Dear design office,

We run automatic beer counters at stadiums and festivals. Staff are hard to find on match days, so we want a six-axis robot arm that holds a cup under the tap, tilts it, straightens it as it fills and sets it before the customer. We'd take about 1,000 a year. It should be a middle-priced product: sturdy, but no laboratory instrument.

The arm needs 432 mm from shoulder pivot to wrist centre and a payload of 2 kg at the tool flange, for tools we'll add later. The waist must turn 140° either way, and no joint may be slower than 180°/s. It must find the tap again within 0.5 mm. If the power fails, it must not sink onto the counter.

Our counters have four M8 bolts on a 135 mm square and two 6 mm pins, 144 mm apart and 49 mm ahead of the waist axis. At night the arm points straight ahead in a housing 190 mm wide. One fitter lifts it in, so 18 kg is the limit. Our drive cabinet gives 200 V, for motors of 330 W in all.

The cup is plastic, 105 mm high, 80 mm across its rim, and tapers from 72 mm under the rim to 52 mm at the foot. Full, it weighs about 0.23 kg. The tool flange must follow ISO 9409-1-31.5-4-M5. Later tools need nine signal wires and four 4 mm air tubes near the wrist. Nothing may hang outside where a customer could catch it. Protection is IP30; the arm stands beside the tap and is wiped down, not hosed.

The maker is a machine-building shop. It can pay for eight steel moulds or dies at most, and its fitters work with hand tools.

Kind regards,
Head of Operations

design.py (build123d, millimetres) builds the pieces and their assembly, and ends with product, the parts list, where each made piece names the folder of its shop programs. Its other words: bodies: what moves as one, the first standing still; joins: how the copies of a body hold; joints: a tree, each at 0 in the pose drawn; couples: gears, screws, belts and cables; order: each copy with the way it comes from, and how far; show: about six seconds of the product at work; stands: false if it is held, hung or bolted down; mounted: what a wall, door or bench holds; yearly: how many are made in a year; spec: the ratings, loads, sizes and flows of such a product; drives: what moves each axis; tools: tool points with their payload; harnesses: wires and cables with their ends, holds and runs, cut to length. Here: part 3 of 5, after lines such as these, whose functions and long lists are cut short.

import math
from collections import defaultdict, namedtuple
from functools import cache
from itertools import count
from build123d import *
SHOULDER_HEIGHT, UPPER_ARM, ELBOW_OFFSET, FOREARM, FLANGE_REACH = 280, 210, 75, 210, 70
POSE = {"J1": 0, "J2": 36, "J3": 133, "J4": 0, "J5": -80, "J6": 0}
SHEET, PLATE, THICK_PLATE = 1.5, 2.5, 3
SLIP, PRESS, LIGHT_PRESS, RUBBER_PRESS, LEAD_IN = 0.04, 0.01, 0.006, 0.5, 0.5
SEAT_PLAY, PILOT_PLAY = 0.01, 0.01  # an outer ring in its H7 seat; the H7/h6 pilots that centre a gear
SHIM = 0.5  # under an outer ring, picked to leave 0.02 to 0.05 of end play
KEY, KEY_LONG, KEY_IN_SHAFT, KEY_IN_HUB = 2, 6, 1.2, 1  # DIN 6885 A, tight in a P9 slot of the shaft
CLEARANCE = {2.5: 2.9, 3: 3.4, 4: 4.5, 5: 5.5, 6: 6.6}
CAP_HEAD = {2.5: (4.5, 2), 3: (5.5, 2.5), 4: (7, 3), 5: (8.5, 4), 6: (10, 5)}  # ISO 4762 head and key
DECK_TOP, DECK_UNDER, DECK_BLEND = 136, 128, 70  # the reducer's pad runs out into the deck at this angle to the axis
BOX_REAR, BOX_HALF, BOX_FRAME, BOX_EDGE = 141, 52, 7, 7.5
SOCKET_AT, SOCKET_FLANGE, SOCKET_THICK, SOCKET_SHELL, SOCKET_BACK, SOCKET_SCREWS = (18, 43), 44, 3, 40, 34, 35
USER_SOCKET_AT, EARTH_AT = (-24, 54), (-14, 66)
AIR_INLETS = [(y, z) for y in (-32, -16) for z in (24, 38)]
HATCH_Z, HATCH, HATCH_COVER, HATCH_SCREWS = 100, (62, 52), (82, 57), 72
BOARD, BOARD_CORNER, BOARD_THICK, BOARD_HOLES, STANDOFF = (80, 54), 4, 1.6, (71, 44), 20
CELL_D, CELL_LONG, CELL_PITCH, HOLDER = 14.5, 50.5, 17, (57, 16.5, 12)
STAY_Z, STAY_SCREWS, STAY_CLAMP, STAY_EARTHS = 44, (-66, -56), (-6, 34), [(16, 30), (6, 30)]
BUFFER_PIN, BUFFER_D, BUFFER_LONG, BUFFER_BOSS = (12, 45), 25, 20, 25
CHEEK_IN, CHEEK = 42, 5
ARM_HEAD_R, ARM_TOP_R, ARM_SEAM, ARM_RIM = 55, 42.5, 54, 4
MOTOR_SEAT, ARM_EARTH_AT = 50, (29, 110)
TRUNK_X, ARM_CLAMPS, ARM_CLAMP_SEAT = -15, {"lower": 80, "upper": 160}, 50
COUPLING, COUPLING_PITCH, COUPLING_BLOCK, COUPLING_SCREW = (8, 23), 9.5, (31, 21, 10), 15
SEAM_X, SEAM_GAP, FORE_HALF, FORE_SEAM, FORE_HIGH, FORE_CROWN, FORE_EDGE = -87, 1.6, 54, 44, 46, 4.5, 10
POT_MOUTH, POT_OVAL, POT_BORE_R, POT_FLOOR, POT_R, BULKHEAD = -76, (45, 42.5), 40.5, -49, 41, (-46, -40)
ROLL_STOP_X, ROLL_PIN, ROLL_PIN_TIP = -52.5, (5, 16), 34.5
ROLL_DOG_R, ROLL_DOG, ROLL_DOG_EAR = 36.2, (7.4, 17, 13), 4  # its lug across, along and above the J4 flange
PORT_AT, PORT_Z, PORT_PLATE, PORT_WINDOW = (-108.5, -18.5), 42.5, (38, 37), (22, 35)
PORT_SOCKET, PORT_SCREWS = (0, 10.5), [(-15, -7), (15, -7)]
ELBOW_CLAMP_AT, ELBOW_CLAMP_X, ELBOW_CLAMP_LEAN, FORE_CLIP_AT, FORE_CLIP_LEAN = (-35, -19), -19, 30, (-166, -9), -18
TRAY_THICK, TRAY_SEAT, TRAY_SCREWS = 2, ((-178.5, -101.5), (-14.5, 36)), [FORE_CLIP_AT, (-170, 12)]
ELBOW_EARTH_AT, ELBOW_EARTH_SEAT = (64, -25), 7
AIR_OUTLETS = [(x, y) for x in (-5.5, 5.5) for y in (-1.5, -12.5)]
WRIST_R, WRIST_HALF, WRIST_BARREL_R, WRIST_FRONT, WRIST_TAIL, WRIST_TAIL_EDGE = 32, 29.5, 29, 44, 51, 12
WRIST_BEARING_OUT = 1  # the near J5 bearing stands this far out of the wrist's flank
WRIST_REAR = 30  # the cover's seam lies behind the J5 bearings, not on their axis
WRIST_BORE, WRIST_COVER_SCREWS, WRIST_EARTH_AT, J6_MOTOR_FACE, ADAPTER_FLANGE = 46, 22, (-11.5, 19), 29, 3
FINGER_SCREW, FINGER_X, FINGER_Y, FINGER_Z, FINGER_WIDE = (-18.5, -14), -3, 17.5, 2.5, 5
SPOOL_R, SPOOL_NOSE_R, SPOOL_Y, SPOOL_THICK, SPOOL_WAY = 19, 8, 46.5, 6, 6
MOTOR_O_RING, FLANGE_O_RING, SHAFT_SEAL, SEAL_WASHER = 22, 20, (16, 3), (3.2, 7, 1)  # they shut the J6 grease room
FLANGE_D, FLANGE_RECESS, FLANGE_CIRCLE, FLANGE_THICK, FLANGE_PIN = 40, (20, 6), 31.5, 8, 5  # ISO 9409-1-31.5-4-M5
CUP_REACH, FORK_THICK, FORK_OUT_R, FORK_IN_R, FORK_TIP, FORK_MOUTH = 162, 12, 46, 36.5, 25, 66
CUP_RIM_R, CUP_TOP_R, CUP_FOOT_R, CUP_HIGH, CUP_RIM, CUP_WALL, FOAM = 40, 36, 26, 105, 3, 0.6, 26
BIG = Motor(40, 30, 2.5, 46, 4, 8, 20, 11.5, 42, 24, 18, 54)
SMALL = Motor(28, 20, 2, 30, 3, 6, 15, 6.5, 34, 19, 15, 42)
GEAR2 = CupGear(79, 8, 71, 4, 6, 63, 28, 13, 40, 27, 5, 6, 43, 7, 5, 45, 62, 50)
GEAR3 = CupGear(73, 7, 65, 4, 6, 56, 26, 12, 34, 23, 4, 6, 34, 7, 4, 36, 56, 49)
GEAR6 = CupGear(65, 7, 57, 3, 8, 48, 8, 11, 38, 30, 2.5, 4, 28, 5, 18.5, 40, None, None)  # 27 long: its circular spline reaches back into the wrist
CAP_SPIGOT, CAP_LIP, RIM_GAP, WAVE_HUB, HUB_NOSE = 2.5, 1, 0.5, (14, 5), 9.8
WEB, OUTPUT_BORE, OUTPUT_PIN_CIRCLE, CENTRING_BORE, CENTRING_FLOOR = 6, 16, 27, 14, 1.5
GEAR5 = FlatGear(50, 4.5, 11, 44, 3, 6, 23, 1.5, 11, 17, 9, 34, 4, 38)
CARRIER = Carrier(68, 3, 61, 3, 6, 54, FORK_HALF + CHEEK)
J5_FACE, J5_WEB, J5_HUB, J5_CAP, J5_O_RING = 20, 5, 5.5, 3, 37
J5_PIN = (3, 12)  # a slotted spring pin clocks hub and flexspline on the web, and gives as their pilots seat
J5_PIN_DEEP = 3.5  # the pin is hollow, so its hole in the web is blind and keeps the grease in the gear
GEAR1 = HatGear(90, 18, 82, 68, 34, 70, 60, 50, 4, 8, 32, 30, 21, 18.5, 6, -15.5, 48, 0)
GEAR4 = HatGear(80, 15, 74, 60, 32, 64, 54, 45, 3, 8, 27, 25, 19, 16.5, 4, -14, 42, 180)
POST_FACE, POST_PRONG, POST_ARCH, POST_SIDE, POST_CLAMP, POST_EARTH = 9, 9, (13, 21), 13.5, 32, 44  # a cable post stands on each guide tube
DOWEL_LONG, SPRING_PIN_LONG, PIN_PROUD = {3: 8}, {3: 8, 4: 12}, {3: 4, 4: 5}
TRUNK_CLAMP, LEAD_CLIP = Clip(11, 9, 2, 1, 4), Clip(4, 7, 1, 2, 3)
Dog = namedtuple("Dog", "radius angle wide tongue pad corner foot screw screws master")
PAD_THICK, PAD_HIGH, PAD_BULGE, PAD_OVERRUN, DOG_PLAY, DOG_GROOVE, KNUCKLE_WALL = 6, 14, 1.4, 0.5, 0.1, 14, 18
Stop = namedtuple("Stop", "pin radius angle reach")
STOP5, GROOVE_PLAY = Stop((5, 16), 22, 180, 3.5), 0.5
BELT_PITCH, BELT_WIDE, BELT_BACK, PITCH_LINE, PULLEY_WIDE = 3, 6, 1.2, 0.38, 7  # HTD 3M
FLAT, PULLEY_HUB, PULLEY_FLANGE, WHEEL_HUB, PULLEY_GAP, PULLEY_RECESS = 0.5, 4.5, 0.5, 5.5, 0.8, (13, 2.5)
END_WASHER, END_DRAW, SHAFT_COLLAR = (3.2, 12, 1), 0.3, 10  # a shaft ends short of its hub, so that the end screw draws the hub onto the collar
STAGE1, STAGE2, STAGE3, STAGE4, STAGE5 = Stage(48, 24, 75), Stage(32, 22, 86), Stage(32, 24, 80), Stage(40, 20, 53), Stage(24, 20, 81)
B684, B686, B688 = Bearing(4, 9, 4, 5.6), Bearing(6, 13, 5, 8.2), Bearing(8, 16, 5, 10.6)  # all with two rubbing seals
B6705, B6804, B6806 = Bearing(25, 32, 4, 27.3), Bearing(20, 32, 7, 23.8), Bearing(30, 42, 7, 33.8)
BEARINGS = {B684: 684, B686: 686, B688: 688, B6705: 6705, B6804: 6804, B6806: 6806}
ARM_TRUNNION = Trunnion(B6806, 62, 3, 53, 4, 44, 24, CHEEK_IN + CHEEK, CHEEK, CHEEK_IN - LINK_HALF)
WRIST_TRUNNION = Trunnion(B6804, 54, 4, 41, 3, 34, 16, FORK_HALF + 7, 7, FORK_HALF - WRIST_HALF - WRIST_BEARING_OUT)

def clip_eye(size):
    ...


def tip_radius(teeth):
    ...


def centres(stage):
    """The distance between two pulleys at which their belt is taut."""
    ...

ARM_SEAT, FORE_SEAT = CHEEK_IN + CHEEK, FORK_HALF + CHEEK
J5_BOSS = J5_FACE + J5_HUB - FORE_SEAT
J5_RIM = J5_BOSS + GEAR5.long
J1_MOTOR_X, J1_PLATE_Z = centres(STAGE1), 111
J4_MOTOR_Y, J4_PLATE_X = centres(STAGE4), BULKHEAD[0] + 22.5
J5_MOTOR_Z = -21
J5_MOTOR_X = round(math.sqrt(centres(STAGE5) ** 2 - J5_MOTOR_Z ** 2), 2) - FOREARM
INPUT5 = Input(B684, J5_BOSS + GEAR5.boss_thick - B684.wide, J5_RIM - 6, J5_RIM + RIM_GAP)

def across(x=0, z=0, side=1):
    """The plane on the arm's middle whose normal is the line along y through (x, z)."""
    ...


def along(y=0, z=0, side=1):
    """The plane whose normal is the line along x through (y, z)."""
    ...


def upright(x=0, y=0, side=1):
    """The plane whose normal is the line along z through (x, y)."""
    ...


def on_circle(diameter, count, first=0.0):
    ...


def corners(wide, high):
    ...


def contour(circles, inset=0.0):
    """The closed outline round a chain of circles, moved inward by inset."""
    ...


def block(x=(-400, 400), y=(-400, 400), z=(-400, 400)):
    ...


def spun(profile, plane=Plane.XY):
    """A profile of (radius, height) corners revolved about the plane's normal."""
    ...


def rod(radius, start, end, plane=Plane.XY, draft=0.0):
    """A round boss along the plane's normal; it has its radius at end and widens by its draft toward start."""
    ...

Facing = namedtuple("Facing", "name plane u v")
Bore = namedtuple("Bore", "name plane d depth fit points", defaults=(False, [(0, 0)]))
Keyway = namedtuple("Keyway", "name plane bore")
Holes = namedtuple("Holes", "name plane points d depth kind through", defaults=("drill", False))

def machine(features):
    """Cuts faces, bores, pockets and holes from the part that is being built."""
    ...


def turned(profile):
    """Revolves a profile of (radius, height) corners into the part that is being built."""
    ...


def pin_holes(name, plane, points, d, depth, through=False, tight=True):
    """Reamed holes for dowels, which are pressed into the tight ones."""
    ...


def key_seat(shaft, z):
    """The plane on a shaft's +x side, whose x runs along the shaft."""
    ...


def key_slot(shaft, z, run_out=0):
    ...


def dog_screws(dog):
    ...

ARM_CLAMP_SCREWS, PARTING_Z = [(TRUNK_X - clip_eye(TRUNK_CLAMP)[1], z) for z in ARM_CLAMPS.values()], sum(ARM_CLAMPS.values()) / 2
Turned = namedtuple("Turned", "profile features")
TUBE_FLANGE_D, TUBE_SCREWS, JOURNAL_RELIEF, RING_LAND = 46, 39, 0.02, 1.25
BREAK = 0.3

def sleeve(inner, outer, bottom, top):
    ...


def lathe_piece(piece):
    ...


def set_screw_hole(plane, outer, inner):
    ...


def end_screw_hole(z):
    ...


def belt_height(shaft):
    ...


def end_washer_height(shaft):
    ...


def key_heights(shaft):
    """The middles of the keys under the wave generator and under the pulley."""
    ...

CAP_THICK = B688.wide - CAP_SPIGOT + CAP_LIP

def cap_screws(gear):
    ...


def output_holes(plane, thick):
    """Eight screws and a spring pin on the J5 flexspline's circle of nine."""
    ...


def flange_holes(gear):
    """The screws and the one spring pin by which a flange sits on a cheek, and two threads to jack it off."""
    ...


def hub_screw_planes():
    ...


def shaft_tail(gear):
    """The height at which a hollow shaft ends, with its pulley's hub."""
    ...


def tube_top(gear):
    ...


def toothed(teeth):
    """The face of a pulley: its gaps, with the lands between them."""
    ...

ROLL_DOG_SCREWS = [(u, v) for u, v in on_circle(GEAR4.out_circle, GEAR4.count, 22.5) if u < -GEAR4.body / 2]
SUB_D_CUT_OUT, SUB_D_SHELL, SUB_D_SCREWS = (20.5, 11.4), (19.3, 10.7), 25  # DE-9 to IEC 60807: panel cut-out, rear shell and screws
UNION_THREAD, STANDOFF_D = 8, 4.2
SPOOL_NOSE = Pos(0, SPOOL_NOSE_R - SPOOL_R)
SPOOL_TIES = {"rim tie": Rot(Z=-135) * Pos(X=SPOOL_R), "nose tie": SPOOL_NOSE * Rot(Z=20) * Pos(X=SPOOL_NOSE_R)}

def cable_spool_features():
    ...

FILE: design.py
def cable_spool_blank():
    flank = SPOOL_NOSE_R + SPOOL_WAY / 2
    with BuildPart() as spool:
        with BuildSketch() as plan:
            Circle(SPOOL_R)
            with Locations(SPOOL_NOSE * Rot(Z=-45) * Pos(SPOOL_NOSE_R, flank)):
                SlotCenterToCenter(2 * SPOOL_R, SPOOL_WAY, mode=Mode.SUBTRACT)
                Rectangle(2 * SPOOL_NOSE_R, flank + SPOOL_NOSE_R * math.sqrt(0.5), align=(Align.CENTER, Align.MAX), mode=Mode.SUBTRACT)
            with Locations(SPOOL_NOSE):
                Circle(SPOOL_NOSE_R)
            fillet(plan.vertices().sort_by_distance((SPOOL_R, -SPOOL_NOSE_R))[0], 2)
            with Locations([tie * Pos(X=-4.5) for tie in SPOOL_TIES.values()]):
                Circle(2.25, mode=Mode.SUBTRACT)
        extrude(amount=SPOOL_THICK)
    return spool.part


def make_cable_spool():
    """The tool leads come out of its middle, pass round its nose, and wind on its rim as J5 turns."""
    with BuildPart() as spool:
        add(cable_spool_blank())
        machine(cable_spool_features())
    return spool.part


def make_battery_board():
    with BuildPart() as board:
        with BuildSketch():
            RectangleRounded(*BOARD, BOARD_CORNER)
            with GridLocations(*BOARD_HOLES, 2, 2):
                Circle(1.6, mode=Mode.SUBTRACT)
        extrude(amount=BOARD_THICK)
    return board.part


# ---------------------------------------------------------------- bought servo motors: face on z = 0, shaft toward +z
ROTOR_STEP = 1.5  # the shaft steps down to its keyed end just above the pilot


def motor_square(motor, top, bottom):
    with BuildSketch(Plane.XY.offset(bottom)) as section:
        Rectangle(motor.face, motor.face)
        chamfer(section.vertices(), motor.face / 10)
    extrude(section.sketch, top - bottom)


def motor_long(motor):
    return motor.stator + motor.brake + motor.encoder


def stator_features(motor):
    return [Holes("flange screws", upright(), on_circle(motor.circle, 2, 45), motor.screw, 7, "tap", True)]


def make_stator(motor, sealed=False):
    with BuildPart() as stator:
        motor_square(motor, 0, -motor.stator)
        turned(sleeve(0, (motor.pilot - PILOT_PLAY) / 2, 0, motor.pilot_high))
        Cylinder(motor.shaft / 2 + ROTOR_STEP + 0.03, 4 * motor.stator, mode=Mode.SUBTRACT)
        add(rod(motor.face / 4 + 0.4, 7 - motor.stator, -9), mode=Mode.SUBTRACT)
        machine(stator_features(motor) + [Bore("seal seat", upright().offset(motor.pilot_high), *SHAFT_SEAL)] * sealed)
    return stator.part


def make_shaft_seal(motor):
    """Its lip faces the reducer's grease."""
    shaft, seat, top = motor.shaft / 2 + ROTOR_STEP, SHAFT_SEAL[0] / 2, motor.pilot_high
    back = top - SHAFT_SEAL[1]
    return lathe_piece(Turned([(shaft + 0.6, back), (seat + 0.1, back), (seat + 0.1, top), (seat - 1, top), (seat - 1, back + 1), (shaft + 1.3, back + 1), (shaft + 0.8, top - 0.3), (shaft - 0.2, top - 0.8)], []))


def rotor_shoulder(motor):
    return motor.pilot_high + 0.5


def rotor_features(motor):
    return [key_slot(motor.shaft, motor.key), end_screw_hole(motor.shaft_long)]


def make_rotor(motor):
    r, tail, step, top = motor.shaft / 2, -motor.stator - motor.brake - 4, rotor_shoulder(motor), motor.shaft_long
    with BuildPart() as rotor:
        turned([(0, tail), (r + ROTOR_STEP, tail), (r + ROTOR_STEP, step), (r, step), (r, top - LEAD_IN), (r - LEAD_IN, top), (0, top)])
        add(rod(motor.face / 4, 7.05 - motor.stator, -9.05))
        machine(rotor_features(motor))
    return rotor.part


def make_brake(motor):
    with BuildPart() as brake:
        motor_square(motor, -motor.stator, -motor.stator - motor.brake)
        Cylinder(motor.shaft / 2 + ROTOR_STEP + 0.3, 6 * motor.stator, mode=Mode.SUBTRACT)
    return brake.part


# Micro-Fit 2x3 (600 V, latched, each contact in its own cell) for phases, earth and brake; JST GH 7 for the encoder bus, in and out
MOTOR_SOCKETS = {"motor": ((0, 6), (10, 7, 6)), "bus in": ((6, -6), (10.2, 4.4, 3.3)), "bus out": ((-6, -6), (10.2, 4.4, 3.3))}
SIDE_ENTRY, SIDE_SOCKETS = (12, 24, 8), {"motor": 6, "bus in": -6}  # no straight plug has room behind the J6 motor: its sockets face sideways, in a block on its back


def socket_mouth(motor, name, side_entry):
    """Its z is the way in which the plug comes out."""
    back = -motor_long(motor)
    return along(SIDE_SOCKETS[name], back - SIDE_ENTRY[2] / 2).location if side_entry else Pos(*MOTOR_SOCKETS[name][0], back) * Rot(X=180)


def make_encoder(motor, side_entry=False):
    back, (deep, wide, high) = -motor_long(motor), SIDE_ENTRY
    with BuildPart() as encoder:
        motor_square(motor, back + motor.encoder, back)
        add(rod(motor.face / 3, back + motor.encoder - 6, 0), mode=Mode.SUBTRACT)
        if side_entry:
            add(block((-deep, 0), (-wide / 2, wide / 2), (back - high, back)))
        for name in SIDE_SOCKETS if side_entry else MOTOR_SOCKETS:
            with Locations(socket_mouth(motor, name, side_entry)):
                Box(*MOTOR_SOCKETS[name][1], align=(Align.CENTER, Align.CENTER, Align.MAX), mode=Mode.SUBTRACT)
    return encoder.part


PINION_HALF = BELT_WIDE / 2 + 0.3 + PULLEY_FLANGE
PINION_SCREW = -PINION_HALF - PULLEY_HUB / 2


def motor_pulley_features(motor):
    return [Keyway("keyway", Plane.XY, motor.shaft), set_screw_hole(across(0, PINION_SCREW), motor.shaft / 2 + 4, motor.shaft / 2)]


def make_motor_pulley(teeth, motor):
    tip, half, bore = tip_radius(teeth), PINION_HALF - PULLEY_FLANGE, motor.shaft / 2
    with BuildPart() as wheel:
        with BuildSketch():
            add(toothed(teeth))
            Circle(bore, mode=Mode.SUBTRACT)
        extrude(amount=half, both=True)
        add([spun(sleeve(bore, tip + 2, side * half, side * PINION_HALF)) for side in (1, -1)])
        turned(sleeve(bore, bore + 4, -PINION_HALF - PULLEY_HUB, -PINION_HALF))
        machine(motor_pulley_features(motor))
    return wheel.part


def make_belt(stage):  # drawn as its back on the tips of the pulleys; the true ratio is that of their teeth
    wheels = [(0, 0, tip_radius(stage.wheel)), (centres(stage), 0, tip_radius(stage.pinion))]
    with BuildPart() as belt:
        with BuildSketch():
            add(Face(contour(wheels, -BELT_BACK), [contour(wheels)]))
        extrude(amount=BELT_WIDE / 2, both=True)
    return belt.part


# ---------------------------------------------------------------- bought strain wave reducers
# Cams and flexsplines are drawn round, without teeth, balls or rollers; the Oldham couplings in the hubs of J2, J3 and J6 are drawn solid
def o_ring_bore(gear):
    return gear.pilot + 3


def race(radius, z, way):
    """The vee of a crossed roller race at that radius, run upward or downward."""
    return [(radius, z - way * 1.4), (radius - 1.4, z), (radius, z + way * 1.4)]


def sealed_flange(gear):
    """A flange from its seat to the inside of the O-ring groove in its top."""
    top, groove = gear.flange, o_ring_bore(gear) / 2
    return [(gear.d / 2, 0), (gear.d / 2, top), (groove + 1.3, top), (groove + 1.3, top - 0.8), (groove, top - 0.8), (groove, top)]


def cup_spline(gear):
    """The circular spline with its flange and housing."""
    teeth, body, top, foot, cam = gear.wave / 2 + 0.6, (gear.body - PILOT_PLAY) / 2, gear.flange, gear.ring - gear.reach, gear.rim - gear.wave_wide
    profile = [(body - 2.5, foot), (body, foot), (body, 0), *sealed_flange(gear), (gear.pilot / 2, top), (gear.pilot / 2, top - CAP_SPIGOT - 0.1),
               (teeth, top - CAP_SPIGOT - 0.1), (teeth, cam), (body - 2.5, cam)]
    return Turned(profile, [*flange_holes(gear), Holes("cap screws", upright().offset(top), cap_screws(gear), 3, 5.5, "tap")])


def cup_bearing(gear):
    """The outer ring of the crossed roller bearing, with its rollers and lip seal."""
    inner, body, foot, top = gear.out / 2 + 0.03, (gear.body - SLIP) / 2, 2.5 - gear.reach, gear.ring - gear.reach
    return Turned([(inner, foot), (body - LEAD_IN, foot), (body, foot + LEAD_IN), (body, top), (inner, top), *race(inner, (foot + top) / 2, -1)], [])


def nose_bearing(gear):
    """The flanged outer ring of the tool's crossed roller bearing, 12.5 wide with its rollers and lip seal."""
    inner, body, foot, top = gear.out / 2 + 0.03, gear.body / 2, 2.5 - gear.reach, gear.flange
    profile = [(inner, foot), (body - LEAD_IN, foot), (body, foot + LEAD_IN), (body, 0), *sealed_flange(gear), (inner, top), *race(inner, (foot + gear.ring - gear.reach) / 2, -1)]
    return Turned(profile, [Holes("flange screws", upright().offset(top), on_circle(gear.circle, gear.count), CLEARANCE[gear.screw], top, through=True)])


def nose_spline(gear):
    """The circular spline as a sleeve behind the tool's bearing."""
    teeth, r, cam, end = gear.wave / 2 + 0.6, (gear.pilot - PILOT_PLAY) / 2, gear.rim - gear.wave_wide, gear.rim + RIM_GAP
    return Turned([(teeth + 2, gear.flange), (r, gear.flange), (r, end - LEAD_IN), (r - LEAD_IN, end), (teeth, end), (teeth, cam), (teeth + 2, cam)], [])


def cup_flexspline(gear):
    """The flexible cup on its output flange."""
    out, bore, cup, foot, top = (gear.out - SLIP) / 2, OUTPUT_BORE / 2, gear.wave / 2 + 0.05, -gear.reach, gear.ring - gear.reach
    profile = [(bore, foot), (out - BREAK, foot), (out, foot + BREAK), *race(out, (foot + 2.5 + top) / 2, 1), (out, top), (bore + 1.5, top), (bore + 1.5, top + 0.5),
               (cup + 0.45, top + 0.5), (cup + 0.45, gear.rim), (cup, gear.rim), (cup, top + 1), (bore, top + 1)]
    face = upright(side=-1).offset(gear.reach)
    screws = on_circle(gear.out_circle, gear.out_count)
    if gear is GEAR6:
        return Turned(profile, [Holes("output screws", face, screws, gear.out_screw, 7, "tap"),
                                pin_holes("pin", face, on_circle(gear.out_circle, 1, -90 - 22.5), 3, PIN_PROUD[3] + 0.5, tight=False)])
    return Turned(profile, [Holes("output screws", face, screws, gear.out_screw, gear.ring, "tap", True),
                            pin_holes("pin", face, on_circle(OUTPUT_PIN_CIRCLE, 1, -90), 4, SPRING_PIN_LONG[4] - WEB + 0.5, tight=False)])


def wave_generator(gear, bore, top, hub_ends):
    """The oval cam in its thin ball bearing, on a keyed hub."""
    r, hub, nose, foot, (start, end) = gear.wave / 2, WAVE_HUB[0] / 2, HUB_NOSE / 2, top - gear.wave_wide, hub_ends
    profile = [(bore / 2, start), (hub, start), (hub, foot), (r, foot), (r, top), (r - 1, top), (r - 1, top - 1), (r - 4, top - 1), (r - 4, top), (nose, top), (nose, end), (bore / 2, end)]
    return Turned(profile, [Keyway("keyway", Plane.XY, bore)])


def cup_wave(gear, shaft):
    return wave_generator(gear, B688.bore, gear.rim, (shaft.collar, shaft.neck))


J6_SEAT = WRIST_FRONT + ADAPTER_FLANGE + GEAR6.flange


def nose_wave(gear):
    face = J6_SEAT - J6_MOTOR_FACE
    return wave_generator(gear, SMALL.shaft, gear.rim, (face - SMALL.shaft_long - END_DRAW, face - rotor_shoulder(SMALL)))


def flat_spline(gear):
    ring = sleeve(gear.wave / 2 + 0.6, (gear.d - PILOT_PLAY) / 2, J5_RIM - gear.spline, J5_RIM)
    return Turned(ring, [Holes("screws", upright().offset(J5_RIM), on_circle(gear.circle, gear.count), CLEARANCE[gear.screw], gear.spline, through=True)])


def flat_flexspline(gear):
    bore, boss, cup, top = gear.bore / 2, gear.boss / 2, gear.wave / 2 + 0.05, J5_BOSS + gear.boss_thick
    profile = [(bore, J5_BOSS), (boss, J5_BOSS), (boss, top - 0.45), (cup + 0.45, top - 0.45), (cup + 0.45, J5_RIM), (cup, J5_RIM), (cup, top), (bore, top)]
    return Turned(profile, output_holes(upright().offset(top), gear.boss_thick))


def flat_wave(gear):
    return wave_generator(gear, B688.bore, J5_RIM - RIM_GAP, (INPUT5.collar, INPUT5.neck))


def hat_spline(gear):
    """The circular spline, which is also the inner ring of the crossed roller bearing."""
    shaft, pilot, body, teeth, top = gear.shaft / 2 + 0.03, (gear.pilot - SLIP) / 2, gear.body / 2, gear.wave / 2 + 0.6, gear.long - 6
    profile = [(shaft, -CAP_SPIGOT), (pilot - BREAK, -CAP_SPIGOT), (pilot, BREAK - CAP_SPIGOT), (pilot, 0), (body, 0), *race(body, top - 5, 1), (body, top),
               (teeth + 2, top), (teeth + 2, 14), (teeth, 14), (teeth, 5), (shaft, 5)]
    return Turned(profile, [Holes("seat screws", upright(side=-1), on_circle(gear.circle, gear.count, 22.5), gear.screw, 8, "tap", True),
                            pin_holes("dowel", upright(side=-1), on_circle(gear.circle, 1), gear.screw, 6, tight=False)])


def hat_flange_holes(gear):
    face = upright().offset(gear.long)
    return [Holes("output screws", face, on_circle(gear.out_circle, gear.count, 22.5), CLEARANCE[gear.screw], gear.flange, through=True),
            pin_holes("dowel", face, on_circle(gear.out_circle, 1), gear.screw, gear.flange, True, False)]


def hat_bearing(gear):
    inner, foot, top = gear.body / 2 + 0.05, gear.long - gear.flange, gear.long - 5
    return Turned([*sleeve(inner, gear.d / 2, foot, top), *race(inner, top - 6, -1)], hat_flange_holes(gear))


def hat_flexspline(gear):
    """The flexible hat with its end cover."""
    shaft, cup, spigot, brim, top = gear.shaft / 2 + 0.03, gear.wave / 2 + 0.05, (gear.spigot - SLIP) / 2, gear.long - 5, gear.long + CAP_SPIGOT
    profile = [(cup, 6), (cup + 0.45, 6), (cup + 0.45, brim), (gear.d / 2, brim), (gear.d / 2, gear.long), (spigot, gear.long), (spigot, top - BREAK),
               (spigot - BREAK, top), (shaft, top), (shaft, brim), (cup, brim)]
    return Turned(profile, [*hat_flange_holes(gear), Holes("tube screws", upright().offset(top), on_circle(TUBE_SCREWS, 2, gear.post + 90), 3, 6, "tap", True)])


def hat_wave(gear):
    """The hollow input shaft with its oval cam; its end has a shoulder and two flats for the pulley."""
    bore, shaft, end, cam, brim = gear.bore / 2, (gear.shaft - JOURNAL_RELIEF) / 2, (gear.end - JOURNAL_RELIEF) / 2, gear.wave / 2, gear.long - 5.05
    tail, step = shaft_tail(gear), gear.belt + PULLEY_WIDE / 2
    profile = [(bore, tail), (end - BREAK, tail), (end, tail + BREAK), (end, step), (shaft, step), (shaft, 5.05), (shaft + 1.5, 5.05), (shaft + 1.5, 6), (cam, 6), (cam, 14),
               (shaft + 1.5, 14), (shaft + 1.5, brim), (shaft, brim), (shaft, gear.long + 1), (bore, gear.long + 1)]
    return Turned(profile, [Facing("flat", side.offset(gear.end / 2 - FLAT), (-9, 9), (tail - 1, tail + WHEEL_HUB)) for side in (along(), across(side=-1))])


# ---------------------------------------------------------------- other bought parts
def make_ring(bearing, outer):
    seat, land = (bearing.d / 2, bearing.shoulder / 2 + 0.05) if outer else (bearing.bore / 2, bearing.shoulder / 2)
    raceway = [(land, bearing.wide / 2 + 0.6), (land - 0.4, bearing.wide / 2 + 0.3), (land - 0.4, bearing.wide / 2 - 0.3), (land, bearing.wide / 2 - 0.6)]
    return lathe_piece(Turned([(land, 0), (seat, 0), (seat, bearing.wide), (land, bearing.wide), *raceway], []))


def make_shim(bearing):
    """It bears on the outer ring only."""
    return lathe_piece(Turned(sleeve(shim_bore(bearing) / 2, bearing.d / 2 - 0.05, 0, SHIM), []))


def shim_bore(bearing):
    return math.floor((bearing.d + bearing.shoulder) / 2)


def make_key():
    with BuildPart() as key:
        with BuildSketch():
            SlotOverall(KEY_LONG, KEY)
        extrude(amount=KEY)
    return key.part


def make_buffer():
    return lathe_piece(Turned(sleeve((BUFFER_PIN[0] - RUBBER_PRESS) / 2, BUFFER_D / 2, 0, BUFFER_LONG), []))


def make_o_ring(bore):
    with BuildPart() as ring:
        Torus(bore / 2 + 0.5, 0.5)
    return ring.part


def hexagon(flats, bottom, top, mode=Mode.ADD):
    with BuildSketch(Plane.XY.offset(bottom)) as section:
        RegularPolygon(flats / 2, 6, major_radius=False)
    extrude(section.sketch, top - bottom, mode=mode)


def shank(d, length):
    return [(0, -length), (0.38 * d, -length), (d / 2, 0.12 * d - length), (d / 2, 0)]


def make_cap_screw(d, length):
    head, key = CAP_HEAD[d]
    with BuildPart() as screw:
        turned([*shank(d, length), (head / 2, 0), (head / 2, 0.9 * d), (0.45 * head, d), (0, d)])
        hexagon(key, 0.45 * d, d, Mode.SUBTRACT)
    return screw.part


def make_pan_screw(length):
    with BuildPart() as screw:
        turned([*shank(3, length), (2.8, 0), (2.8, 1.1), (2.4, 1.9), (1.6, 2.4), (0, 2.4)])
        with BuildSketch(Plane.XY.offset(1)):
            Rectangle(3, 0.7)
            Rectangle(0.7, 3)
        extrude(amount=2, mode=Mode.SUBTRACT)
    return screw.part


def make_button_screw(length):
    with BuildPart() as screw:
        turned([*shank(3, length), (2.85, 0), (2.85, 0.25), (2.6, 0.66), (1.2, 1.65), (0, 1.65)])
        hexagon(2, 0.5, 2, Mode.SUBTRACT)
    return screw.part


def make_set_screw(length):
    with BuildPart() as screw:
        turned([*shank(3, length), (0, 0)])
        hexagon(1.5, -1.5, 0, Mode.SUBTRACT)
    return screw.part


WASHER = {3: (3.2, 7, 0.5), 4: (4.3, 9, 0.8), 5: (5.3, 10, 1)}  # ISO 7089
TOOTHED_WASHER = (4.3, 8, 0.5)  # DIN 6798 A, drawn without its teeth
NUT_HIGH = 3.2  # ISO 4032 M4


def make_washer(bore, outside, thick):
    return lathe_piece(Turned(sleeve(bore / 2, outside / 2, 0, thick), []))


def make_nut():
    with BuildPart() as nut:
        hexagon(7, 0, NUT_HIGH)
        Hole(2)
    return nut.part


def make_dowel(d, length):
    r, nose = d / 2, d / 10
    return lathe_piece(Turned([(0, 0), (r - nose, 0), (r, nose), (r, length - nose), (r - nose, length), (0, length)], []))


def make_spring_pin(d, long):
    """ISO 8752, as it sits in its hole."""
    r, bore, nose = d / 2 + PRESS, 0.3 * d, d / 10
    with BuildPart() as pin:
        turned([(bore, -long), (r - nose, -long), (r, 2 * nose - long), (r, -2 * nose), (r - nose, 0), (bore, 0)])
        add(block((0, d), (-0.15, 0.15)), mode=Mode.SUBTRACT)
    return pin.part


def make_standoff():
    return lathe_piece(Turned(sleeve(1.5, STANDOFF_D / 2, 0, STANDOFF), []))


def make_cable_clip(size):
    """A P-clip: its screw on the origin, its eye along x."""
    eye, half = along(*clip_eye(size)[1:]), size.wide / 2
    with BuildPart() as clip:
        add(block((-half, half), (-half, eye.origin.Y), (0, size.tab)))
        add(rod(size.bundle / 2 + size.thick, -half, half, eye))
        add(rod(size.bundle / 2, -half, half, eye), mode=Mode.SUBTRACT)
        Hole(CLEARANCE[size.screw] / 2)
    return clip.part


SOCKET_DEEP, SUB_D_DEEP, UNION_DEEP, LOCK_THREAD = 10, 6, 12, 4
SOCKET_PINS = on_circle(29, 21) + on_circle(20, 15) + on_circle(11, 8) + [(0, 0)]
SUB_D_PINS = [(2.77 * k, -1.42) for k in (-2, -1, 0, 1, 2)] + [(2.77 * k, 1.42) for k in (-1.5, -0.5, 0.5, 1.5)]  # DE-9


def motor_socket_features():
    return [Holes("flange screws", upright().offset(SOCKET_THICK), corners(SOCKET_SCREWS, SOCKET_SCREWS), 3, SOCKET_THICK, "tap", True)]


def make_motor_socket():
    with BuildPart() as socket:
        with BuildSketch():
            RectangleRounded(SOCKET_FLANGE, SOCKET_FLANGE, 4)
        extrude(amount=SOCKET_THICK)
        machine(motor_socket_features())
        turned([(0, -SOCKET_DEEP), (SOCKET_BACK / 2, -SOCKET_DEEP), (SOCKET_BACK / 2, 0), (SOCKET_SHELL / 2, 0), (SOCKET_SHELL / 2, 20),
                (SOCKET_SHELL / 2 - 2, 20), (SOCKET_SHELL / 2 - 2, 8), (0, 8)])
        with BuildSketch(Plane.XY.offset(8)):
            with Locations(SOCKET_PINS):
                Circle(0.6)
        extrude(amount=8)
    return socket.part


def make_user_socket():
    with BuildPart() as socket:
        with BuildSketch():
            RectangleRounded(31, 12.5, 1.5)
            with PolarLocations(SUB_D_SCREWS / 2, 2):
                Circle(1.6, mode=Mode.SUBTRACT)
        extrude(amount=1)
        with BuildSketch():
            RectangleRounded(*SUB_D_SHELL, 2.5)
        extrude(amount=-SUB_D_DEEP)
        with BuildSketch(Plane.XY.offset(1)) as shell:
            Trapezoid(16.4, 8, 80)
            fillet(shell.vertices(), 2)
            with Locations(SUB_D_PINS):
                Circle(0.55, mode=Mode.SUBTRACT)
        extrude(amount=6)
    return socket.part


def make_dust_cap():
    with BuildPart() as cap:
        with BuildSketch():
            RectangleRounded(19, 12, 4)
        extrude(amount=9)
        fillet(cap.edges().group_by(Axis.Z)[-1], 2)
        with BuildSketch() as mouth:
            Trapezoid(16.1, 7.7, 80)
            fillet(mouth.vertices(), 2)
        extrude(amount=6.5, mode=Mode.SUBTRACT)
    return cap.part


def make_screw_lock():
    with BuildPart() as lock:
        hexagon(4.75, 0, 5.5)
        turned([*shank(3, LOCK_THREAD), (0, 0)])
        add(rod(1.4, 1, 6), mode=Mode.SUBTRACT)
    return lock.part


def make_air_union():
    with BuildPart() as union:
        hexagon(9, 0, 2.5)
        turned([*shank(UNION_THREAD, UNION_DEEP), (0, 0)])
        add(spun([(0, -UNION_DEEP), (2, -UNION_DEEP), (2, -4), (1.25, -4), (1.25, -3), (2.5, -3), (2.5, 3), (0, 3)]), mode=Mode.SUBTRACT)
    return union.part


def make_air_coupling():
    r, long = COUPLING[0] / 2, COUPLING[1]
    end = [(1.25, 10), (2, 10), (2, 0), (r - 0.5, 0), (r - 0.5, 1), (r - 1.2, 1), (r - 1.2, 2), (r - 0.5, 2), (r, 3)]
    return lathe_piece(Turned(end + [(radius, long - z) for radius, z in reversed(end)], []))


CELL_HEIGHT = CELL_D / 2 + 1.5


def make_cell_holder():
    with BuildPart() as holder:
        Box(*HOLDER, align=(Align.CENTER, Align.CENTER, Align.MIN))
        with Locations((0, 0, CELL_HEIGHT)):
            Cylinder(CELL_D / 2, CELL_LONG, rotation=(0, 90, 0), mode=Mode.SUBTRACT)
            Box(CELL_LONG, CELL_D - 0.6, CELL_D, align=(Align.CENTER, Align.CENTER, Align.MIN), mode=Mode.SUBTRACT)
    return holder.part


def make_cell():
    half = CELL_LONG / 2
    return lathe_piece(Turned([(0, -half), (CELL_D / 2, -half), (CELL_D / 2, half - 1.2), (2.5, half - 1.2), (2.5, half), (0, half)], []))


def cup_radius(z):
    """Inside the cup, at height z from the underside of its rim."""
    return CUP_TOP_R - CUP_WALL + z * (CUP_TOP_R - CUP_FOOT_R) / (CUP_HIGH - CUP_RIM)


def make_cup():
    foot = CUP_RIM - CUP_HIGH
    with BuildPart() as cup:
        turned([(0, foot), (CUP_FOOT_R, foot), (CUP_TOP_R, 0), (CUP_RIM_R, 0), (CUP_RIM_R, CUP_RIM), (cup_radius(CUP_RIM), CUP_RIM), (cup_radius(foot + 1), foot + 1), (0, foot + 1)])
        fillet(cup.edges().group_by(Axis.Z)[-1], 1.8)
    return cup.part


def make_filling(bottom, top):
    return lathe_piece(Turned([(0, bottom), (cup_radius(bottom), bottom), (cup_radius(top), top), (0, top)], []))


BASE = Location()
SHOULDER = Rot(Z=POSE["J1"])
ARM = SHOULDER * Pos(Z=SHOULDER_HEIGHT) * Rot(Y=-POSE["J2"])
ELBOW = ARM * Pos(Z=UPPER_ARM) * Rot(Y=90 - POSE["J3"]) * Pos(Z=ELBOW_OFFSET)
FORE = ELBOW * Rot(X=-POSE["J4"])
WRIST = FORE * Pos(X=-FOREARM) * Rot(Y=-POSE["J5"])
NOSE = WRIST * Plane((0, 0, 0), x_dir=(0, -1, 0), z_dir=(-1, 0, 0)).location  # z along the tool axis, y up
TOOL = NOSE * Rot(Z=POSE["J6"])
FLIP = Rot(X=180)

# Each reducer's frame: z along its axis, x toward its motor.
SEAT = {
    "J1": Pos(Z=DECK_TOP),
    "J2": ARM * across().offset(GEAR2.seat).location * Rot(Z=-90),
    "J3": ARM * across(0, UPPER_ARM).offset(GEAR3.seat).location * Rot(Z=90),
    "J4": ELBOW * along(side=-1).offset(-BULKHEAD[0]).location,
    "J5": FORE * across(-FOREARM).offset(FORE_SEAT).location,
    "J6": NOSE * Pos(Z=J6_SEAT) * Rot(Z=22.5) * FLIP,
}
MOTOR_AT = {
    "J1": Pos(J1_MOTOR_X, 0, J1_PLATE_Z - PLATE),
    "J2": SEAT["J2"] * Pos(centres(STAGE2), 0, MOTOR_SEAT - GEAR2.seat),
    "J3": SEAT["J3"] * Pos(centres(STAGE3), 0, MOTOR_SEAT - GEAR3.seat),
    "J4": SEAT["J4"] * Pos(J4_MOTOR_Y, 0, BULKHEAD[0] - J4_PLATE_X - PLATE),
    "J5": FORE * across(J5_MOTOR_X, J5_MOTOR_Z).offset(FORE_SEAT).location,
    "J6": NOSE * Pos(Z=J6_MOTOR_FACE),
}
MOTOR = {"J1": BIG, "J2": BIG, "J3": BIG, "J4": SMALL, "J5": SMALL, "J6": SMALL}
PANEL = along().offset(BOX_REAR).location
MOTOR_SOCKET = PANEL * Pos(*SOCKET_AT, -SOCKET_THICK)
BOARD_AT = PANEL * Pos(0, HATCH_Z, THICK_PLATE - STANDOFF) * FLIP
PORT = FORE * Pos(*PORT_AT, PORT_Z)
POST = {joint: SEAT[joint] * Pos(Z=tube_top(gear)) * Rot(Z=gear.post) for joint, gear in (("J1", GEAR1), ("J4", GEAR4))}
POST_ON = {"shoulder": "J1", "forearm": "J4"}
COUPLING_AT = ARM * Pos(TRUNK_X, -ARM_SEAT, PARTING_Z) * FLIP
SPOOL = WRIST * across(side=-1).offset(SPOOL_Y - SPOOL_THICK / 2).location
TRAY = FORE * across(side=-1).offset(FORE_SEAM - TRAY_THICK).location
FORE_CLIP = FORE * across(*FORE_CLIP_AT, -1).offset(FORE_SEAM).location * Rot(Z=FORE_CLIP_LEAN)
FORK = TOOL * Pos(Z=CUP_REACH) * Plane((0, 0, 0), x_dir=(0, 0, -1), z_dir=(0, 1, 0)).location
STAY = Pos(Z=STAY_Z) * FLIP
# The seat of each clamp of the harnesses, with its body.
CLAMP = {
    "base": ("base", STAY * Pos(*STAY_CLAMP, THICK_PLATE)),
    **{body: (body, POST[joint] * Plane((-POST_FACE, POST_SIDE, POST_CLAMP), x_dir=(0, 0, 1), z_dir=(1, 0, 0)).location) for body, joint in POST_ON.items()},
    **{name: ("upper arm", ARM * across(x, z, -1).offset(ARM_CLAMP_SEAT).location * Rot(Z=-90)) for name, (x, z) in zip(ARM_CLAMPS, ARM_CLAMP_SCREWS)},
    "elbow": ("elbow", ELBOW * along(*ELBOW_CLAMP_AT).offset(ELBOW_CLAMP_X).location * Rot(Z=ELBOW_CLAMP_LEAN - 90)),
}
# The bare, machined seat of each earth screw, with its body.
EARTH = {
    "panel": ("base", PANEL * Pos(*EARTH_AT) * FLIP),
    **{name: ("base", STAY * Pos(*at, THICK_PLATE)) for name, at in zip(("supply bar", "arm bar"), STAY_EARTHS)},
    **{body: (body, POST[joint] * along(POST_SIDE, POST_EARTH).offset(-POST_FACE).location) for body, joint in POST_ON.items()},
    "upper arm": ("upper arm", ARM * across(*ARM_EARTH_AT, -1).offset(ARM_SEAM).location),
    "elbow": ("elbow", ELBOW * across(*ELBOW_EARTH_AT).offset(ELBOW_EARTH_SEAT).location),
    "wrist": ("wrist", WRIST * along(*WRIST_EARTH_AT).offset(WRIST_REAR).location),
}


def spot(frame, x=0, y=0, z=0):
    return [round(v, 3) for v in (frame * Pos(x, y, z)).position]


def way(frame, x=0, y=0, z=1):
    return [round(v, 6) for v in ((frame * Pos(x, y, z)).position - frame.position)]


def ring_of(frame, z, points, flipped=False):
    return [frame * Pos(u, v, z) * (FLIP if flipped else Location()) for u, v in points]


# ---------------------------------------------------------------- places, bodies and order of assembly
# Screws go in with medium thread locker, which no join says; the faces that carry torque are dry
PLACES, BODIES, JOINS, SPINDLES, COUPLES, DRIVEN_BY, EARTH_WASHER, CLAMPS = defaultdict(list), defaultdict(list), [], [], [], {}, {}, {}
CASTING = {"base": "Base-1", "shoulder": "Shoulder-1", "upper arm": "Upper arm-1", "elbow": "Elbow frame-1", "forearm": "Forearm-1", "wrist": "Wrist housing-1", "tool": "Tool flange-1"}


def place(piece, body, location):
    """Gives the next copy of a piece its place and its body."""
    PLACES[piece].append(location)
    BODIES[body].append(f"{piece}-{len(PLACES[piece])}")
    return BODIES[body][-1]


def put(steps, names, direction, travel):
    steps.append({"put": names, "from": direction, "travel": travel} if any("put" in step for step in steps) else {"put": names})
    return names


def fit(steps, piece, body, locations, travel=40, side=1):
    """One step: copies of a piece, which come along their own z."""
    locations = locations if isinstance(locations, list) else [locations]
    return put(steps, [place(piece, body, location) for location in locations], way(locations[0], z=side), travel)


def mount(steps, name, group, direction, travel):
    steps.append({"group": name, "steps": group})
    put(steps, ["@" + name], direction, travel)


def screw(d, length):
    return f"Cap screw M{d}x{length}"


def press_in(steps, piece, body, locations, host, travel=30, side=1):
    copies = fit(steps, piece, body, locations, travel, side)
    JOINS.extend([copy, host, "press"] for copy in copies)
    return copies


def fit_dowels(steps, d, body, face, points, proud=None):
    """Dowels pressed into a face of a body's casting; half of each stands proud, unless told otherwise."""
    long = DOWEL_LONG[d]
    press_in(steps, f"Dowel {d}x{long}", body, ring_of(face, (proud or long / 2) - long, points), CASTING[body], 60)


def fit_spring_pin(steps, d, body, head):
    """Driven in after the pilots have found their seats; it gives to the error between its two holes."""
    press_in(steps, f"Spring pin {d}x{SPRING_PIN_LONG[d]}", body, head, CASTING[body], 100)


def fit_clocking_pin(steps, d, body, face, points):
    """A spring pin that stands proud of a face: it clocks what follows, and gives as the pilot seats."""
    long = SPRING_PIN_LONG[d]
    press_in(steps, f"Spring pin {d}x{long}", body, ring_of(face, PIN_PROUD[d], points), CASTING[body], 60)


def fit_stop_pin(steps, pin, body, tip, host=None):
    return press_in(steps, "Stop pin {}x{}".format(*pin), body, tip, host or CASTING[body], pin[1] + 10)


def fit_stop_dog(steps, joint, dog, seat):
    """The dog goes in and comes out through the cheek, with its pads on."""
    unit = []
    steel = fit(unit, f"{joint} stop dog", "upper arm", seat)
    for side in (1, -1):
        face = across(dog.radius, -CHEEK - PAD_HIGH / 2, side).offset(dog.tongue / 2)
        JOINS.append(fit(unit, f"{joint} stop pad", "upper arm", seat * face.location) + steel + ["glue"])
    mount(steps, f"{joint} stop unit", unit, way(seat), 40)
    fit(steps, screw(dog.screw, dog.foot + CHEEK), "upper arm", ring_of(seat, dog.foot, dog_screws(dog)))


def fit_clamps(steps, length, *names):
    """Each is closed round the harness, and its screw draws it shut."""
    for name in names:
        body, seat = CLAMP[name]
        CLAMPS[name] = fit(steps, "Trunk clamp", body, seat, 60)[0]
        fit(steps, screw(TRUNK_CLAMP.screw, length), body, seat * Pos(Z=TRUNK_CLAMP.tab), 60)


def fit_key(steps, body, frame, d, z, shaft):
    press_in(steps, "Key", body, frame * key_seat(d, z).offset(-KEY_IN_SHAFT).location, shaft, 10)


def fit_end_screw(steps, body, seat):
    fit(steps, "End washer", body, seat)
    fit(steps, "Button screw M3x6", body, seat * Pos(Z=END_WASHER[2]))


def fit_earth_washers(steps, *names):
    for name in names:
        EARTH_WASHER[name] = fit(steps, "Toothed washer M4", *EARTH[name], 60)[0]


def fit_earth_screws(steps, length, *names):  # each holds one ring terminal, which is given no thickness
    for body, seat in map(EARTH.get, names):
        fit(steps, screw(4, length), body, seat * Pos(Z=TOOTHED_WASHER[2]), 60)


def fit_bearing(steps, bearing, journal, bodies, location, side):
    rings = [place(f"Bearing {BEARINGS[bearing]} {ring} ring", body, location) for ring, body in zip(("inner", "outer"), bodies)]
    JOINS.append(put(steps, rings, way(location, z=side), 30)[:1] + journal + ["press"])


def spindle(name, on, frame):
    SPINDLES.append({"name": name, "type": "hinge", "on": on, "moves": name, "at": spot(frame), "axis": way(frame)})


def fit_motor(steps, joint, body):
    size, frame = "Arm" if MOTOR[joint] is BIG else "Tool" if joint == "J6" else "Wrist", MOTOR_AT[joint]
    parts = [place(f"{size} motor {part}", f"{joint} rotor" if part == "rotor" else body, frame) for part in ["stator", "rotor", "brake", "encoder"] + ["seal"] * (joint == "J6")]
    spindle(f"{joint} rotor", body, frame)
    DRIVEN_BY[joint] = put(steps, parts, way(frame, z=-1), 30)


def fit_belt_stage(steps, joint, body, stage, plate, wheel, belt_z, travel):
    """The motor on its slotted plate, its keyed pulley, and the belt to the reducer's pulley."""
    motor, frame, unit, rotor = MOTOR[joint], MOTOR_AT[joint], [], f"{joint} rotor"
    x, y, z = (SEAT[joint].inverse() * frame).position
    side, pinion_at = (-1 if belt_z < 0 else 1), frame * Pos(Z=belt_z - z)
    fit(unit, plate, body, frame)
    fit_motor(unit, joint, body)
    fit(unit, screw(motor.screw, 8), body, ring_of(frame, PLATE, on_circle(motor.circle, 2, 45)))
    fit_key(unit, rotor, frame, motor.shaft, motor.key, DRIVEN_BY[joint][1])
    pinion = fit(unit, f"Motor pulley {stage.pinion}T", rotor, pinion_at)
    fit(unit, "Set screw M3x4", rotor, pinion_at * across(0, PINION_SCREW).offset(motor.shaft / 2 + 4).location, 20)
    # The belt is hung on the motor's pulley on the bench, and slides over the reducer's, which has no flanges.
    belt = place(f"{joint} belt", body, SEAT[joint] * Pos(Z=belt_z) * Rot(Z=math.degrees(math.atan2(y, x))))
    unit.append({"put": [belt], "in_place": "threaded"})
    mount(steps, f"{joint} motor unit", unit, way(frame, z=side), travel)
    if joint == "J1":
        steps[-1] = {"put": steps[-1]["put"], "path": [[0, 0, -8], [-5, 0, 0], [0, 0, -7], [-7, 0, 0], [0, 0, -125]]}
    seats = ring_of(frame, PLATE * (side > 0), on_circle(motor.slots, 2, 0 if joint == "J5" else 90), side < 0)
    fit(steps, f"Washer M{motor.screw}", body, seats, travel)
    fit(steps, screw(motor.screw, 10 if motor is BIG else 8), body, [seat * Pos(Z=WASHER[motor.screw][2]) for seat in seats], travel)
    COUPLES.append({"follows": rotor, "drive": f"{joint} input", "between": pinion + wheel, "belt": belt})


def fit_hub_pulley(steps, joint, gear, set_screw, travel):
    frame = SEAT[joint] * Pos(Z=gear.belt) * Rot(Z=90) * FLIP
    wheel = fit(steps, f"{joint} pulley", f"{joint} input", frame, travel)
    for plane in hub_screw_planes():
        fit(steps, f"Set screw M3x{set_screw}", f"{joint} input", frame * plane.offset(gear.end / 2 - FLAT + set_screw).location, 20)
    return wheel


def fit_cup_gear(steps, joint, fixed, driven, output, side=1):
    parts = [place(f"{joint} circular spline", fixed, SEAT[joint]), place(f"{joint} output bearing", fixed, SEAT[joint]), place(f"{joint} flexspline", driven, output)]
    put(steps, parts, way(SEAT[joint], z=side), 50)


def fit_wave(steps, joint, body, ratio, frame, side=1):
    wave = fit(steps, f"{joint} wave generator", body, frame, 60, side)
    COUPLES.append({"follows": body, "drive": joint, "ratio": ratio, "between": wave + [f"{joint} flexspline-1"], "unit": True})


def fit_input(steps, joint, size, ratio, fork, knuckle):
    """The input shaft with its wave generator. A shim stops it inward, and the cap's lip outward."""
    frame, spinning, unit = SEAT[joint], f"{joint} input", []
    fit(steps, f"Shim {size.bearing.d}", knuckle, frame * Pos(Z=size.foot - SHIM), 60)
    shaft = fit(unit, f"{joint} input shaft", spinning, frame)
    fit_key(unit, spinning, frame, B688.bore, key_heights(size)[0], shaft[0])
    fit_wave(unit, joint, spinning, ratio, frame)
    fit_bearing(unit, size.bearing, shaft, (spinning, knuckle), frame * Pos(Z=size.foot), -1)
    fit_bearing(unit, B688, shaft, (spinning, fork), frame * Pos(Z=size.neck), 1)
    fit_key(unit, spinning, frame, B688.bore, key_heights(size)[1], shaft[0])
    mount(steps, f"{joint} input unit", unit, way(frame), 60)
    spindle(spinning, fork, frame)


def fit_keyed_pulley(steps, joint, piece, size):
    wheel = fit(steps, piece, f"{joint} input", SEAT[joint] * Pos(Z=belt_height(size)))
    fit_end_screw(steps, f"{joint} input", SEAT[joint] * Pos(Z=end_washer_height(size)))
    return wheel


def fit_trunnion(steps, joint, piece, size, stop, fork, knuckle, near):
    """The near side of a fork's joint: a bearing on a hollow trunnion, and the stop."""
    seat, flank, unit = near * Pos(Z=size.seat) * Rot(Z=stop.angle), -size.cheek - size.gap, []
    journal = fit(unit, piece, fork, seat)
    fit_bearing(unit, size.bearing, journal, (fork, knuckle), seat * Pos(Z=flank - size.bearing.wide), -1)
    if isinstance(stop, Stop):
        fit_stop_pin(unit, stop.pin, fork, seat * Pos(stop.radius, 0, size.flange - stop.pin[1]), journal[0])
    mount(steps, f"{joint} trunnion unit", unit, way(seat), 40)
    if isinstance(stop, Dog):
        fit(steps, screw(size.screw, 8), fork, ring_of(seat, size.flange, on_circle(size.circle, 4, 45)))
        fit_stop_dog(steps, joint, stop, seat)
    else:
        fit(steps, "Button screw M3x8", fork, ring_of(seat, size.flange / 2, on_circle(size.circle, 4, 45)))


def fit_arm_joint(steps, joint, gear, size, stop, ratio, knuckle, axis_plane, z):
    """J2 or J3: reducer, input shaft, cap and pulley in the far cheek, and a floating bearing in the near one."""
    frame, fork, output = SEAT[joint], "upper arm", axis_plane * Pos(Z=gear.seat)
    face, screws = output * Pos(Z=-gear.reach), on_circle(gear.out_circle, gear.out_count)
    press_in(steps, "Centring bush", knuckle, face, CASTING[knuckle], 60)
    fit_cup_gear(steps, joint, fork, knuckle, output)
    fit_spring_pin(steps, gear.screw, fork, ring_of(frame, gear.flange, on_circle(gear.circle, 1, 90)))
    fit_spring_pin(steps, 4, knuckle, ring_of(face, -WEB, on_circle(OUTPUT_PIN_CIRCLE, 1, 90), True))
    fit(steps, screw(gear.screw, gear.flange + gear.seat - CHEEK_IN), fork, ring_of(frame, gear.flange, on_circle(gear.circle, gear.count)))
    fit(steps, f"Washer M{gear.out_screw}", knuckle, ring_of(face, -WEB, screws, True), 100)
    fit(steps, screw(gear.out_screw, 16), knuckle, ring_of(face, -WEB - WASHER[gear.out_screw][2], screws, True), 100)
    fit(steps, f"O-ring {o_ring_bore(gear)}", fork, frame * Pos(Z=gear.flange - 0.3))
    fit_input(steps, joint, size, ratio, fork, knuckle)
    fit(steps, f"{joint} input cap", fork, frame * Pos(Z=gear.flange))
    fit(steps, screw(3, 8), fork, ring_of(frame, gear.flange + CAP_THICK, cap_screws(gear)))
    fit_trunnion(steps, joint, "Arm trunnion", ARM_TRUNNION, stop, fork, knuckle, ARM * across(0, z, -1).location)
    return fit_keyed_pulley(steps, joint, "Arm pulley", size)


def fit_wrist_joint(steps):
    """J5: the wrist lies between the carrier's lip on the far side and a shim on the near side."""
    frame, web, unit = SEAT["J5"], WRIST * across().offset(J5_FACE).location, []
    (pin, *screws), boss = on_circle(GEAR5.out_circle, GEAR5.out_count), J5_HUB + GEAR5.boss_thick
    near = FORE * across(-FOREARM, 0, -1).location
    fit(unit, "Wrist housing", "wrist", WRIST)
    press_in(unit, "Spring pin 3x12", "wrist", ring_of(web, J5_PIN[1] - J5_PIN_DEEP, [pin]), CASTING["wrist"])
    hub = press_in(unit, "J5 output hub", "wrist", web, CASTING["wrist"])
    fit_bearing(unit, B6705, hub, ("wrist", "forearm"), web * Pos(Z=SHIM), 1)
    mount(steps, "wrist unit", unit, way(FORE, -1, 0, 0), 100)
    fit(steps, "J5 gear carrier", "forearm", frame)
    fit_spring_pin(steps, CARRIER.screw, "forearm", ring_of(frame, CARRIER.flange, on_circle(CARRIER.circle, 1, 90)))
    fit(steps, screw(CARRIER.screw, 8), "forearm", ring_of(frame, CARRIER.flange, on_circle(CARRIER.circle, CARRIER.count)))
    fit(steps, f"Shim {B6804.d}", "wrist", near * Pos(Z=WRIST_HALF + WRIST_BEARING_OUT - B6804.wide - SHIM))
    fit_trunnion(steps, "J5", "Wrist trunnion", WRIST_TRUNNION, STOP5, "forearm", "wrist", near)
    fit(steps, "J5 flexspline", "wrist", web * Pos(Z=FORE_SEAT - J5_FACE))
    fit(steps, screw(GEAR5.screw, 12), "wrist", ring_of(web, boss, screws))
    fit(steps, "J5 circular spline", "forearm", frame)
    fit_input(steps, "J5", INPUT5, 80, "forearm", "wrist")
    fit(steps, f"O-ring {J5_O_RING}", "forearm", frame * Pos(Z=J5_RIM + 0.5))
    fit(steps, "J5 input cap", "forearm", frame * Pos(Z=J5_RIM))
    fit(steps, screw(GEAR5.screw, 14), "forearm", ring_of(frame, J5_RIM + J5_CAP, on_circle(GEAR5.circle, GEAR5.count)))
    return fit_keyed_pulley(steps, "J5", "Wrist pulley", INPUT5)


def fit_hat_gear(steps, joint, gear, ratio, fixed, driven, length):
    """A hollow reducer with its guide tube and cable post, pinned and screwed to the link that it turns."""
    frame, unit = SEAT[joint], []
    bodies = {"circular spline": fixed, "output bearing": driven, "wave generator": f"{joint} input", "flexspline": driven}
    parts = put(unit, [place(f"{joint} {part}", body, frame) for part, body in bodies.items()], None, 0)
    fit(unit, f"{joint} guide tube", driven, frame, 80)
    fit(unit, "Cable post", driven, POST[joint])
    fit(unit, screw(3, 10), driven, ring_of(POST[joint], PLATE, on_circle(TUBE_SCREWS, 2, 90)))
    fit_pin = fit_clocking_pin if gear is GEAR1 else fit_dowels
    fit_pin(steps, gear.screw, driven, frame * Pos(Z=gear.long) * FLIP, on_circle(gear.out_circle, 1))
    mount(steps, f"{joint} reducer unit", unit, way(frame, z=-1), 60)
    back, screws = frame * Pos(Z=gear.long - gear.flange) * FLIP, on_circle(gear.out_circle, gear.count, 22.5)
    if gear is GEAR4:
        fit(steps, "J4 stop dog", driven, back, 70)
        fit(steps, screw(gear.screw, length + 5), driven, ring_of(back, ROLL_DOG_EAR, ROLL_DOG_SCREWS), 70)
    fit(steps, screw(gear.screw, length), driven, ring_of(back, 0, [point for point in screws if point not in ROLL_DOG_SCREWS]), 70)
    spindle(f"{joint} input", fixed, frame)
    COUPLES.append({"follows": f"{joint} input", "drive": joint, "ratio": ratio, "between": parts[2:], "unit": True})


def fit_ports(steps, body, frame, socket_at, unions):
    """The user socket and the four air unions of a panel."""
    face = frame * Pos(*socket_at, THICK_PLATE)
    socket = fit(steps, "User socket", body, face)
    fit(steps, "Screw lock", body, ring_of(face, 1, on_circle(SUB_D_SCREWS, 2)))
    fit(steps, "Air union", body, ring_of(frame, THICK_PLATE, unions))
    return socket


def fit_cover(steps, piece, body, frame, screws, side, lengths, turn=Location()):
    put(steps, [place(piece, body, frame * turn)], way(frame, 0, side, 0), 100)
    for length in sorted(set(lengths)):
        heads = [frame * across(x, z, side).offset(head).location for (x, z, _, head), own in zip(screws, lengths) if own == length]
        fit(steps, f"Pan screw M3x{length}", body, heads, 50)


def build_forearm():
    steps, drive = [], []
    fit(steps, "Forearm", "forearm", FORE)
    wheel = fit_wrist_joint(steps)
    fit_belt_stage(steps, "J5", "forearm", STAGE5, "J5 motor plate", wheel, belt_height(INPUT5), 100)
    finger = place("Cable finger", "wrist", WRIST * Plane((WRIST_REAR + SHEET, 0, 0), x_dir=(0, 0, -1), z_dir=(-1, 0, 0)).location)
    steps.append({"put": [finger], "path": [way(WRIST, 1, 29.5, 0), way(WRIST, 60, 0, 0)]})
    fit(steps, "Pan screw M3x8", "wrist", WRIST * along(*FINGER_SCREW).offset(WRIST_REAR + SHEET).location)
    fit(drive, "J6 motor adapter", "wrist", NOSE)
    fit(drive, f"O-ring {MOTOR_O_RING}", "wrist", MOTOR_AT["J6"] * Pos(Z=0.3), side=-1)
    fit_motor(drive, "J6", "wrist")
    fit(drive, "Sealing washer", "wrist", ring_of(MOTOR_AT["J6"], PLATE, on_circle(SMALL.circle, 2, 45)))
    fit(drive, "Button screw M3x8", "wrist", ring_of(MOTOR_AT["J6"], PLATE + SEAL_WASHER[2], on_circle(SMALL.circle, 2, 45)))
    fit_key(drive, "J6 rotor", MOTOR_AT["J6"], SMALL.shaft, SMALL.key, DRIVEN_BY["J6"][1])
    fit_wave(drive, "J6", "J6 rotor", -100, SEAT["J6"] * Rot(Z=22.5), -1)
    fit_end_screw(drive, "J6 rotor", MOTOR_AT["J6"] * Pos(Z=SMALL.shaft_long + END_DRAW))
    mount(steps, "J6 motor unit", drive, way(NOSE), 90)
    reducer = []
    fit_cup_gear(reducer, "J6", "wrist", "tool", TOOL * Pos(Z=J6_SEAT) * Rot(Z=22.5) * FLIP)
    fit(reducer, f"O-ring {o_ring_bore(GEAR6)}", "wrist", SEAT["J6"] * Pos(Z=GEAR6.flange - 0.3))
    mount(steps, "J6 reducer unit", reducer, way(NOSE), 40)
    fit(steps, screw(GEAR6.screw, 16), "wrist", ring_of(NOSE, J6_SEAT, on_circle(GEAR6.circle, GEAR6.count, 22.5)))
    flange, back = [], TOOL * Pos(Z=FLANGE_REACH - FLANGE_THICK)
    fit(flange, "Tool flange", "tool", back)
    fit_clocking_pin(flange, 3, "tool", back * FLIP, on_circle(GEAR6.out_circle, 1, 90))
    fit(flange, f"O-ring {FLANGE_O_RING}", "tool", back * Pos(Z=0.3), side=-1)
    mount(steps, "flange unit", flange, way(TOOL), 40)
    fit(steps, screw(GEAR6.out_screw, 10), "tool", ring_of(TOOL, FLANGE_REACH - 3, on_circle(GEAR6.out_circle, GEAR6.out_count, 22.5)))
    fit_hat_gear(steps, "J4", GEAR4, -50, "elbow", "forearm", 20)
    return steps


def build_elbow():
    steps, frame = [], SEAT["J4"]
    fit(steps, "Elbow frame", "elbow", ELBOW)
    fit_dowels(steps, GEAR4.screw, "elbow", frame, on_circle(GEAR4.circle, 1))
    fit_stop_pin(steps, ROLL_PIN, "elbow", ELBOW * across(ROLL_STOP_X).offset(ROLL_PIN_TIP).location)
    mount(steps, "forearm unit", build_forearm(), way(frame), 90)
    fit(steps, screw(GEAR4.screw, 12), "elbow", ring_of(frame, BULKHEAD[0] - BULKHEAD[1], on_circle(GEAR4.circle, GEAR4.count, 22.5), True), 60)
    wheel = fit_hub_pulley(steps, "J4", GEAR4, 4, 45)
    fit_belt_stage(steps, "J4", "elbow", STAGE4, "J4 motor plate", wheel, GEAR4.belt, 20)
    return steps


def build_panel():
    steps, board = [], []
    panel = fit(steps, "Connector panel", "base", PANEL)
    JOINS.extend([post, panel[0], "press"] for post in fit(steps, "Standoff", "base", ring_of(PANEL * Pos(Y=HATCH_Z), THICK_PLATE, corners(*BOARD_HOLES), True), 30, -1))  # self-clinching, drawn without heads
    fit(steps, "Motor socket", "base", MOTOR_SOCKET, side=-1)
    fit(steps, "Pan screw M3x6", "base", ring_of(PANEL * Pos(*SOCKET_AT), THICK_PLATE, corners(SOCKET_SCREWS, SOCKET_SCREWS)))
    fit_ports(steps, "base", PANEL, USER_SOCKET_AT, AIR_INLETS)
    stud = PANEL * Pos(*EARTH_AT)
    fit(steps, "Earth screw", "base", stud * Pos(Z=THICK_PLATE))
    fit_earth_washers(steps, "panel")
    card = fit(board, "Battery board", "base", BOARD_AT)
    seats = ring_of(BOARD_AT, 0, [(0, row * CELL_PITCH) for row in (1, 0, -1)], True)
    holders = fit(board, "Cell holder", "base", seats)
    cells = put(board, [place("Backup cell", "base", seat * Pos(Z=CELL_HEIGHT) * Rot(Y=-90)) for seat in seats], way(PANEL), 30)
    # Each holder is soldered by two pins through the board; pins and contact springs are left out
    JOINS.extend([[holder, card[0], "solder"] for holder in holders] + [[cell, holder, "snap"] for cell, holder in zip(cells, holders)])
    mount(steps, "battery unit", board, way(BOARD_AT), 40)
    fit(steps, "Pan screw M3x6", "base", ring_of(BOARD_AT, BOARD_THICK, corners(*BOARD_HOLES)))
    hatch = PANEL * Pos(0, HATCH_Z, THICK_PLATE)
    fit(steps, "Battery cover", "base", hatch)
    fit(steps, "Pan screw M3x5", "base", ring_of(hatch, SHEET, on_circle(HATCH_SCREWS, 2)))
    fit(steps, "Earth nut", "base", stud * FLIP * Pos(Z=TOOTHED_WASHER[2]))
    return steps


def build_ports():
    steps = []
    fit(steps, "Port plate", "forearm", PORT)
    socket = fit_ports(steps, "forearm", PORT, PORT_SOCKET, AIR_OUTLETS)
    JOINS.append(fit(steps, "Dust cap", "forearm", PORT * Pos(*PORT_SOCKET, THICK_PLATE + 1)) + socket + ["press"])
    return steps
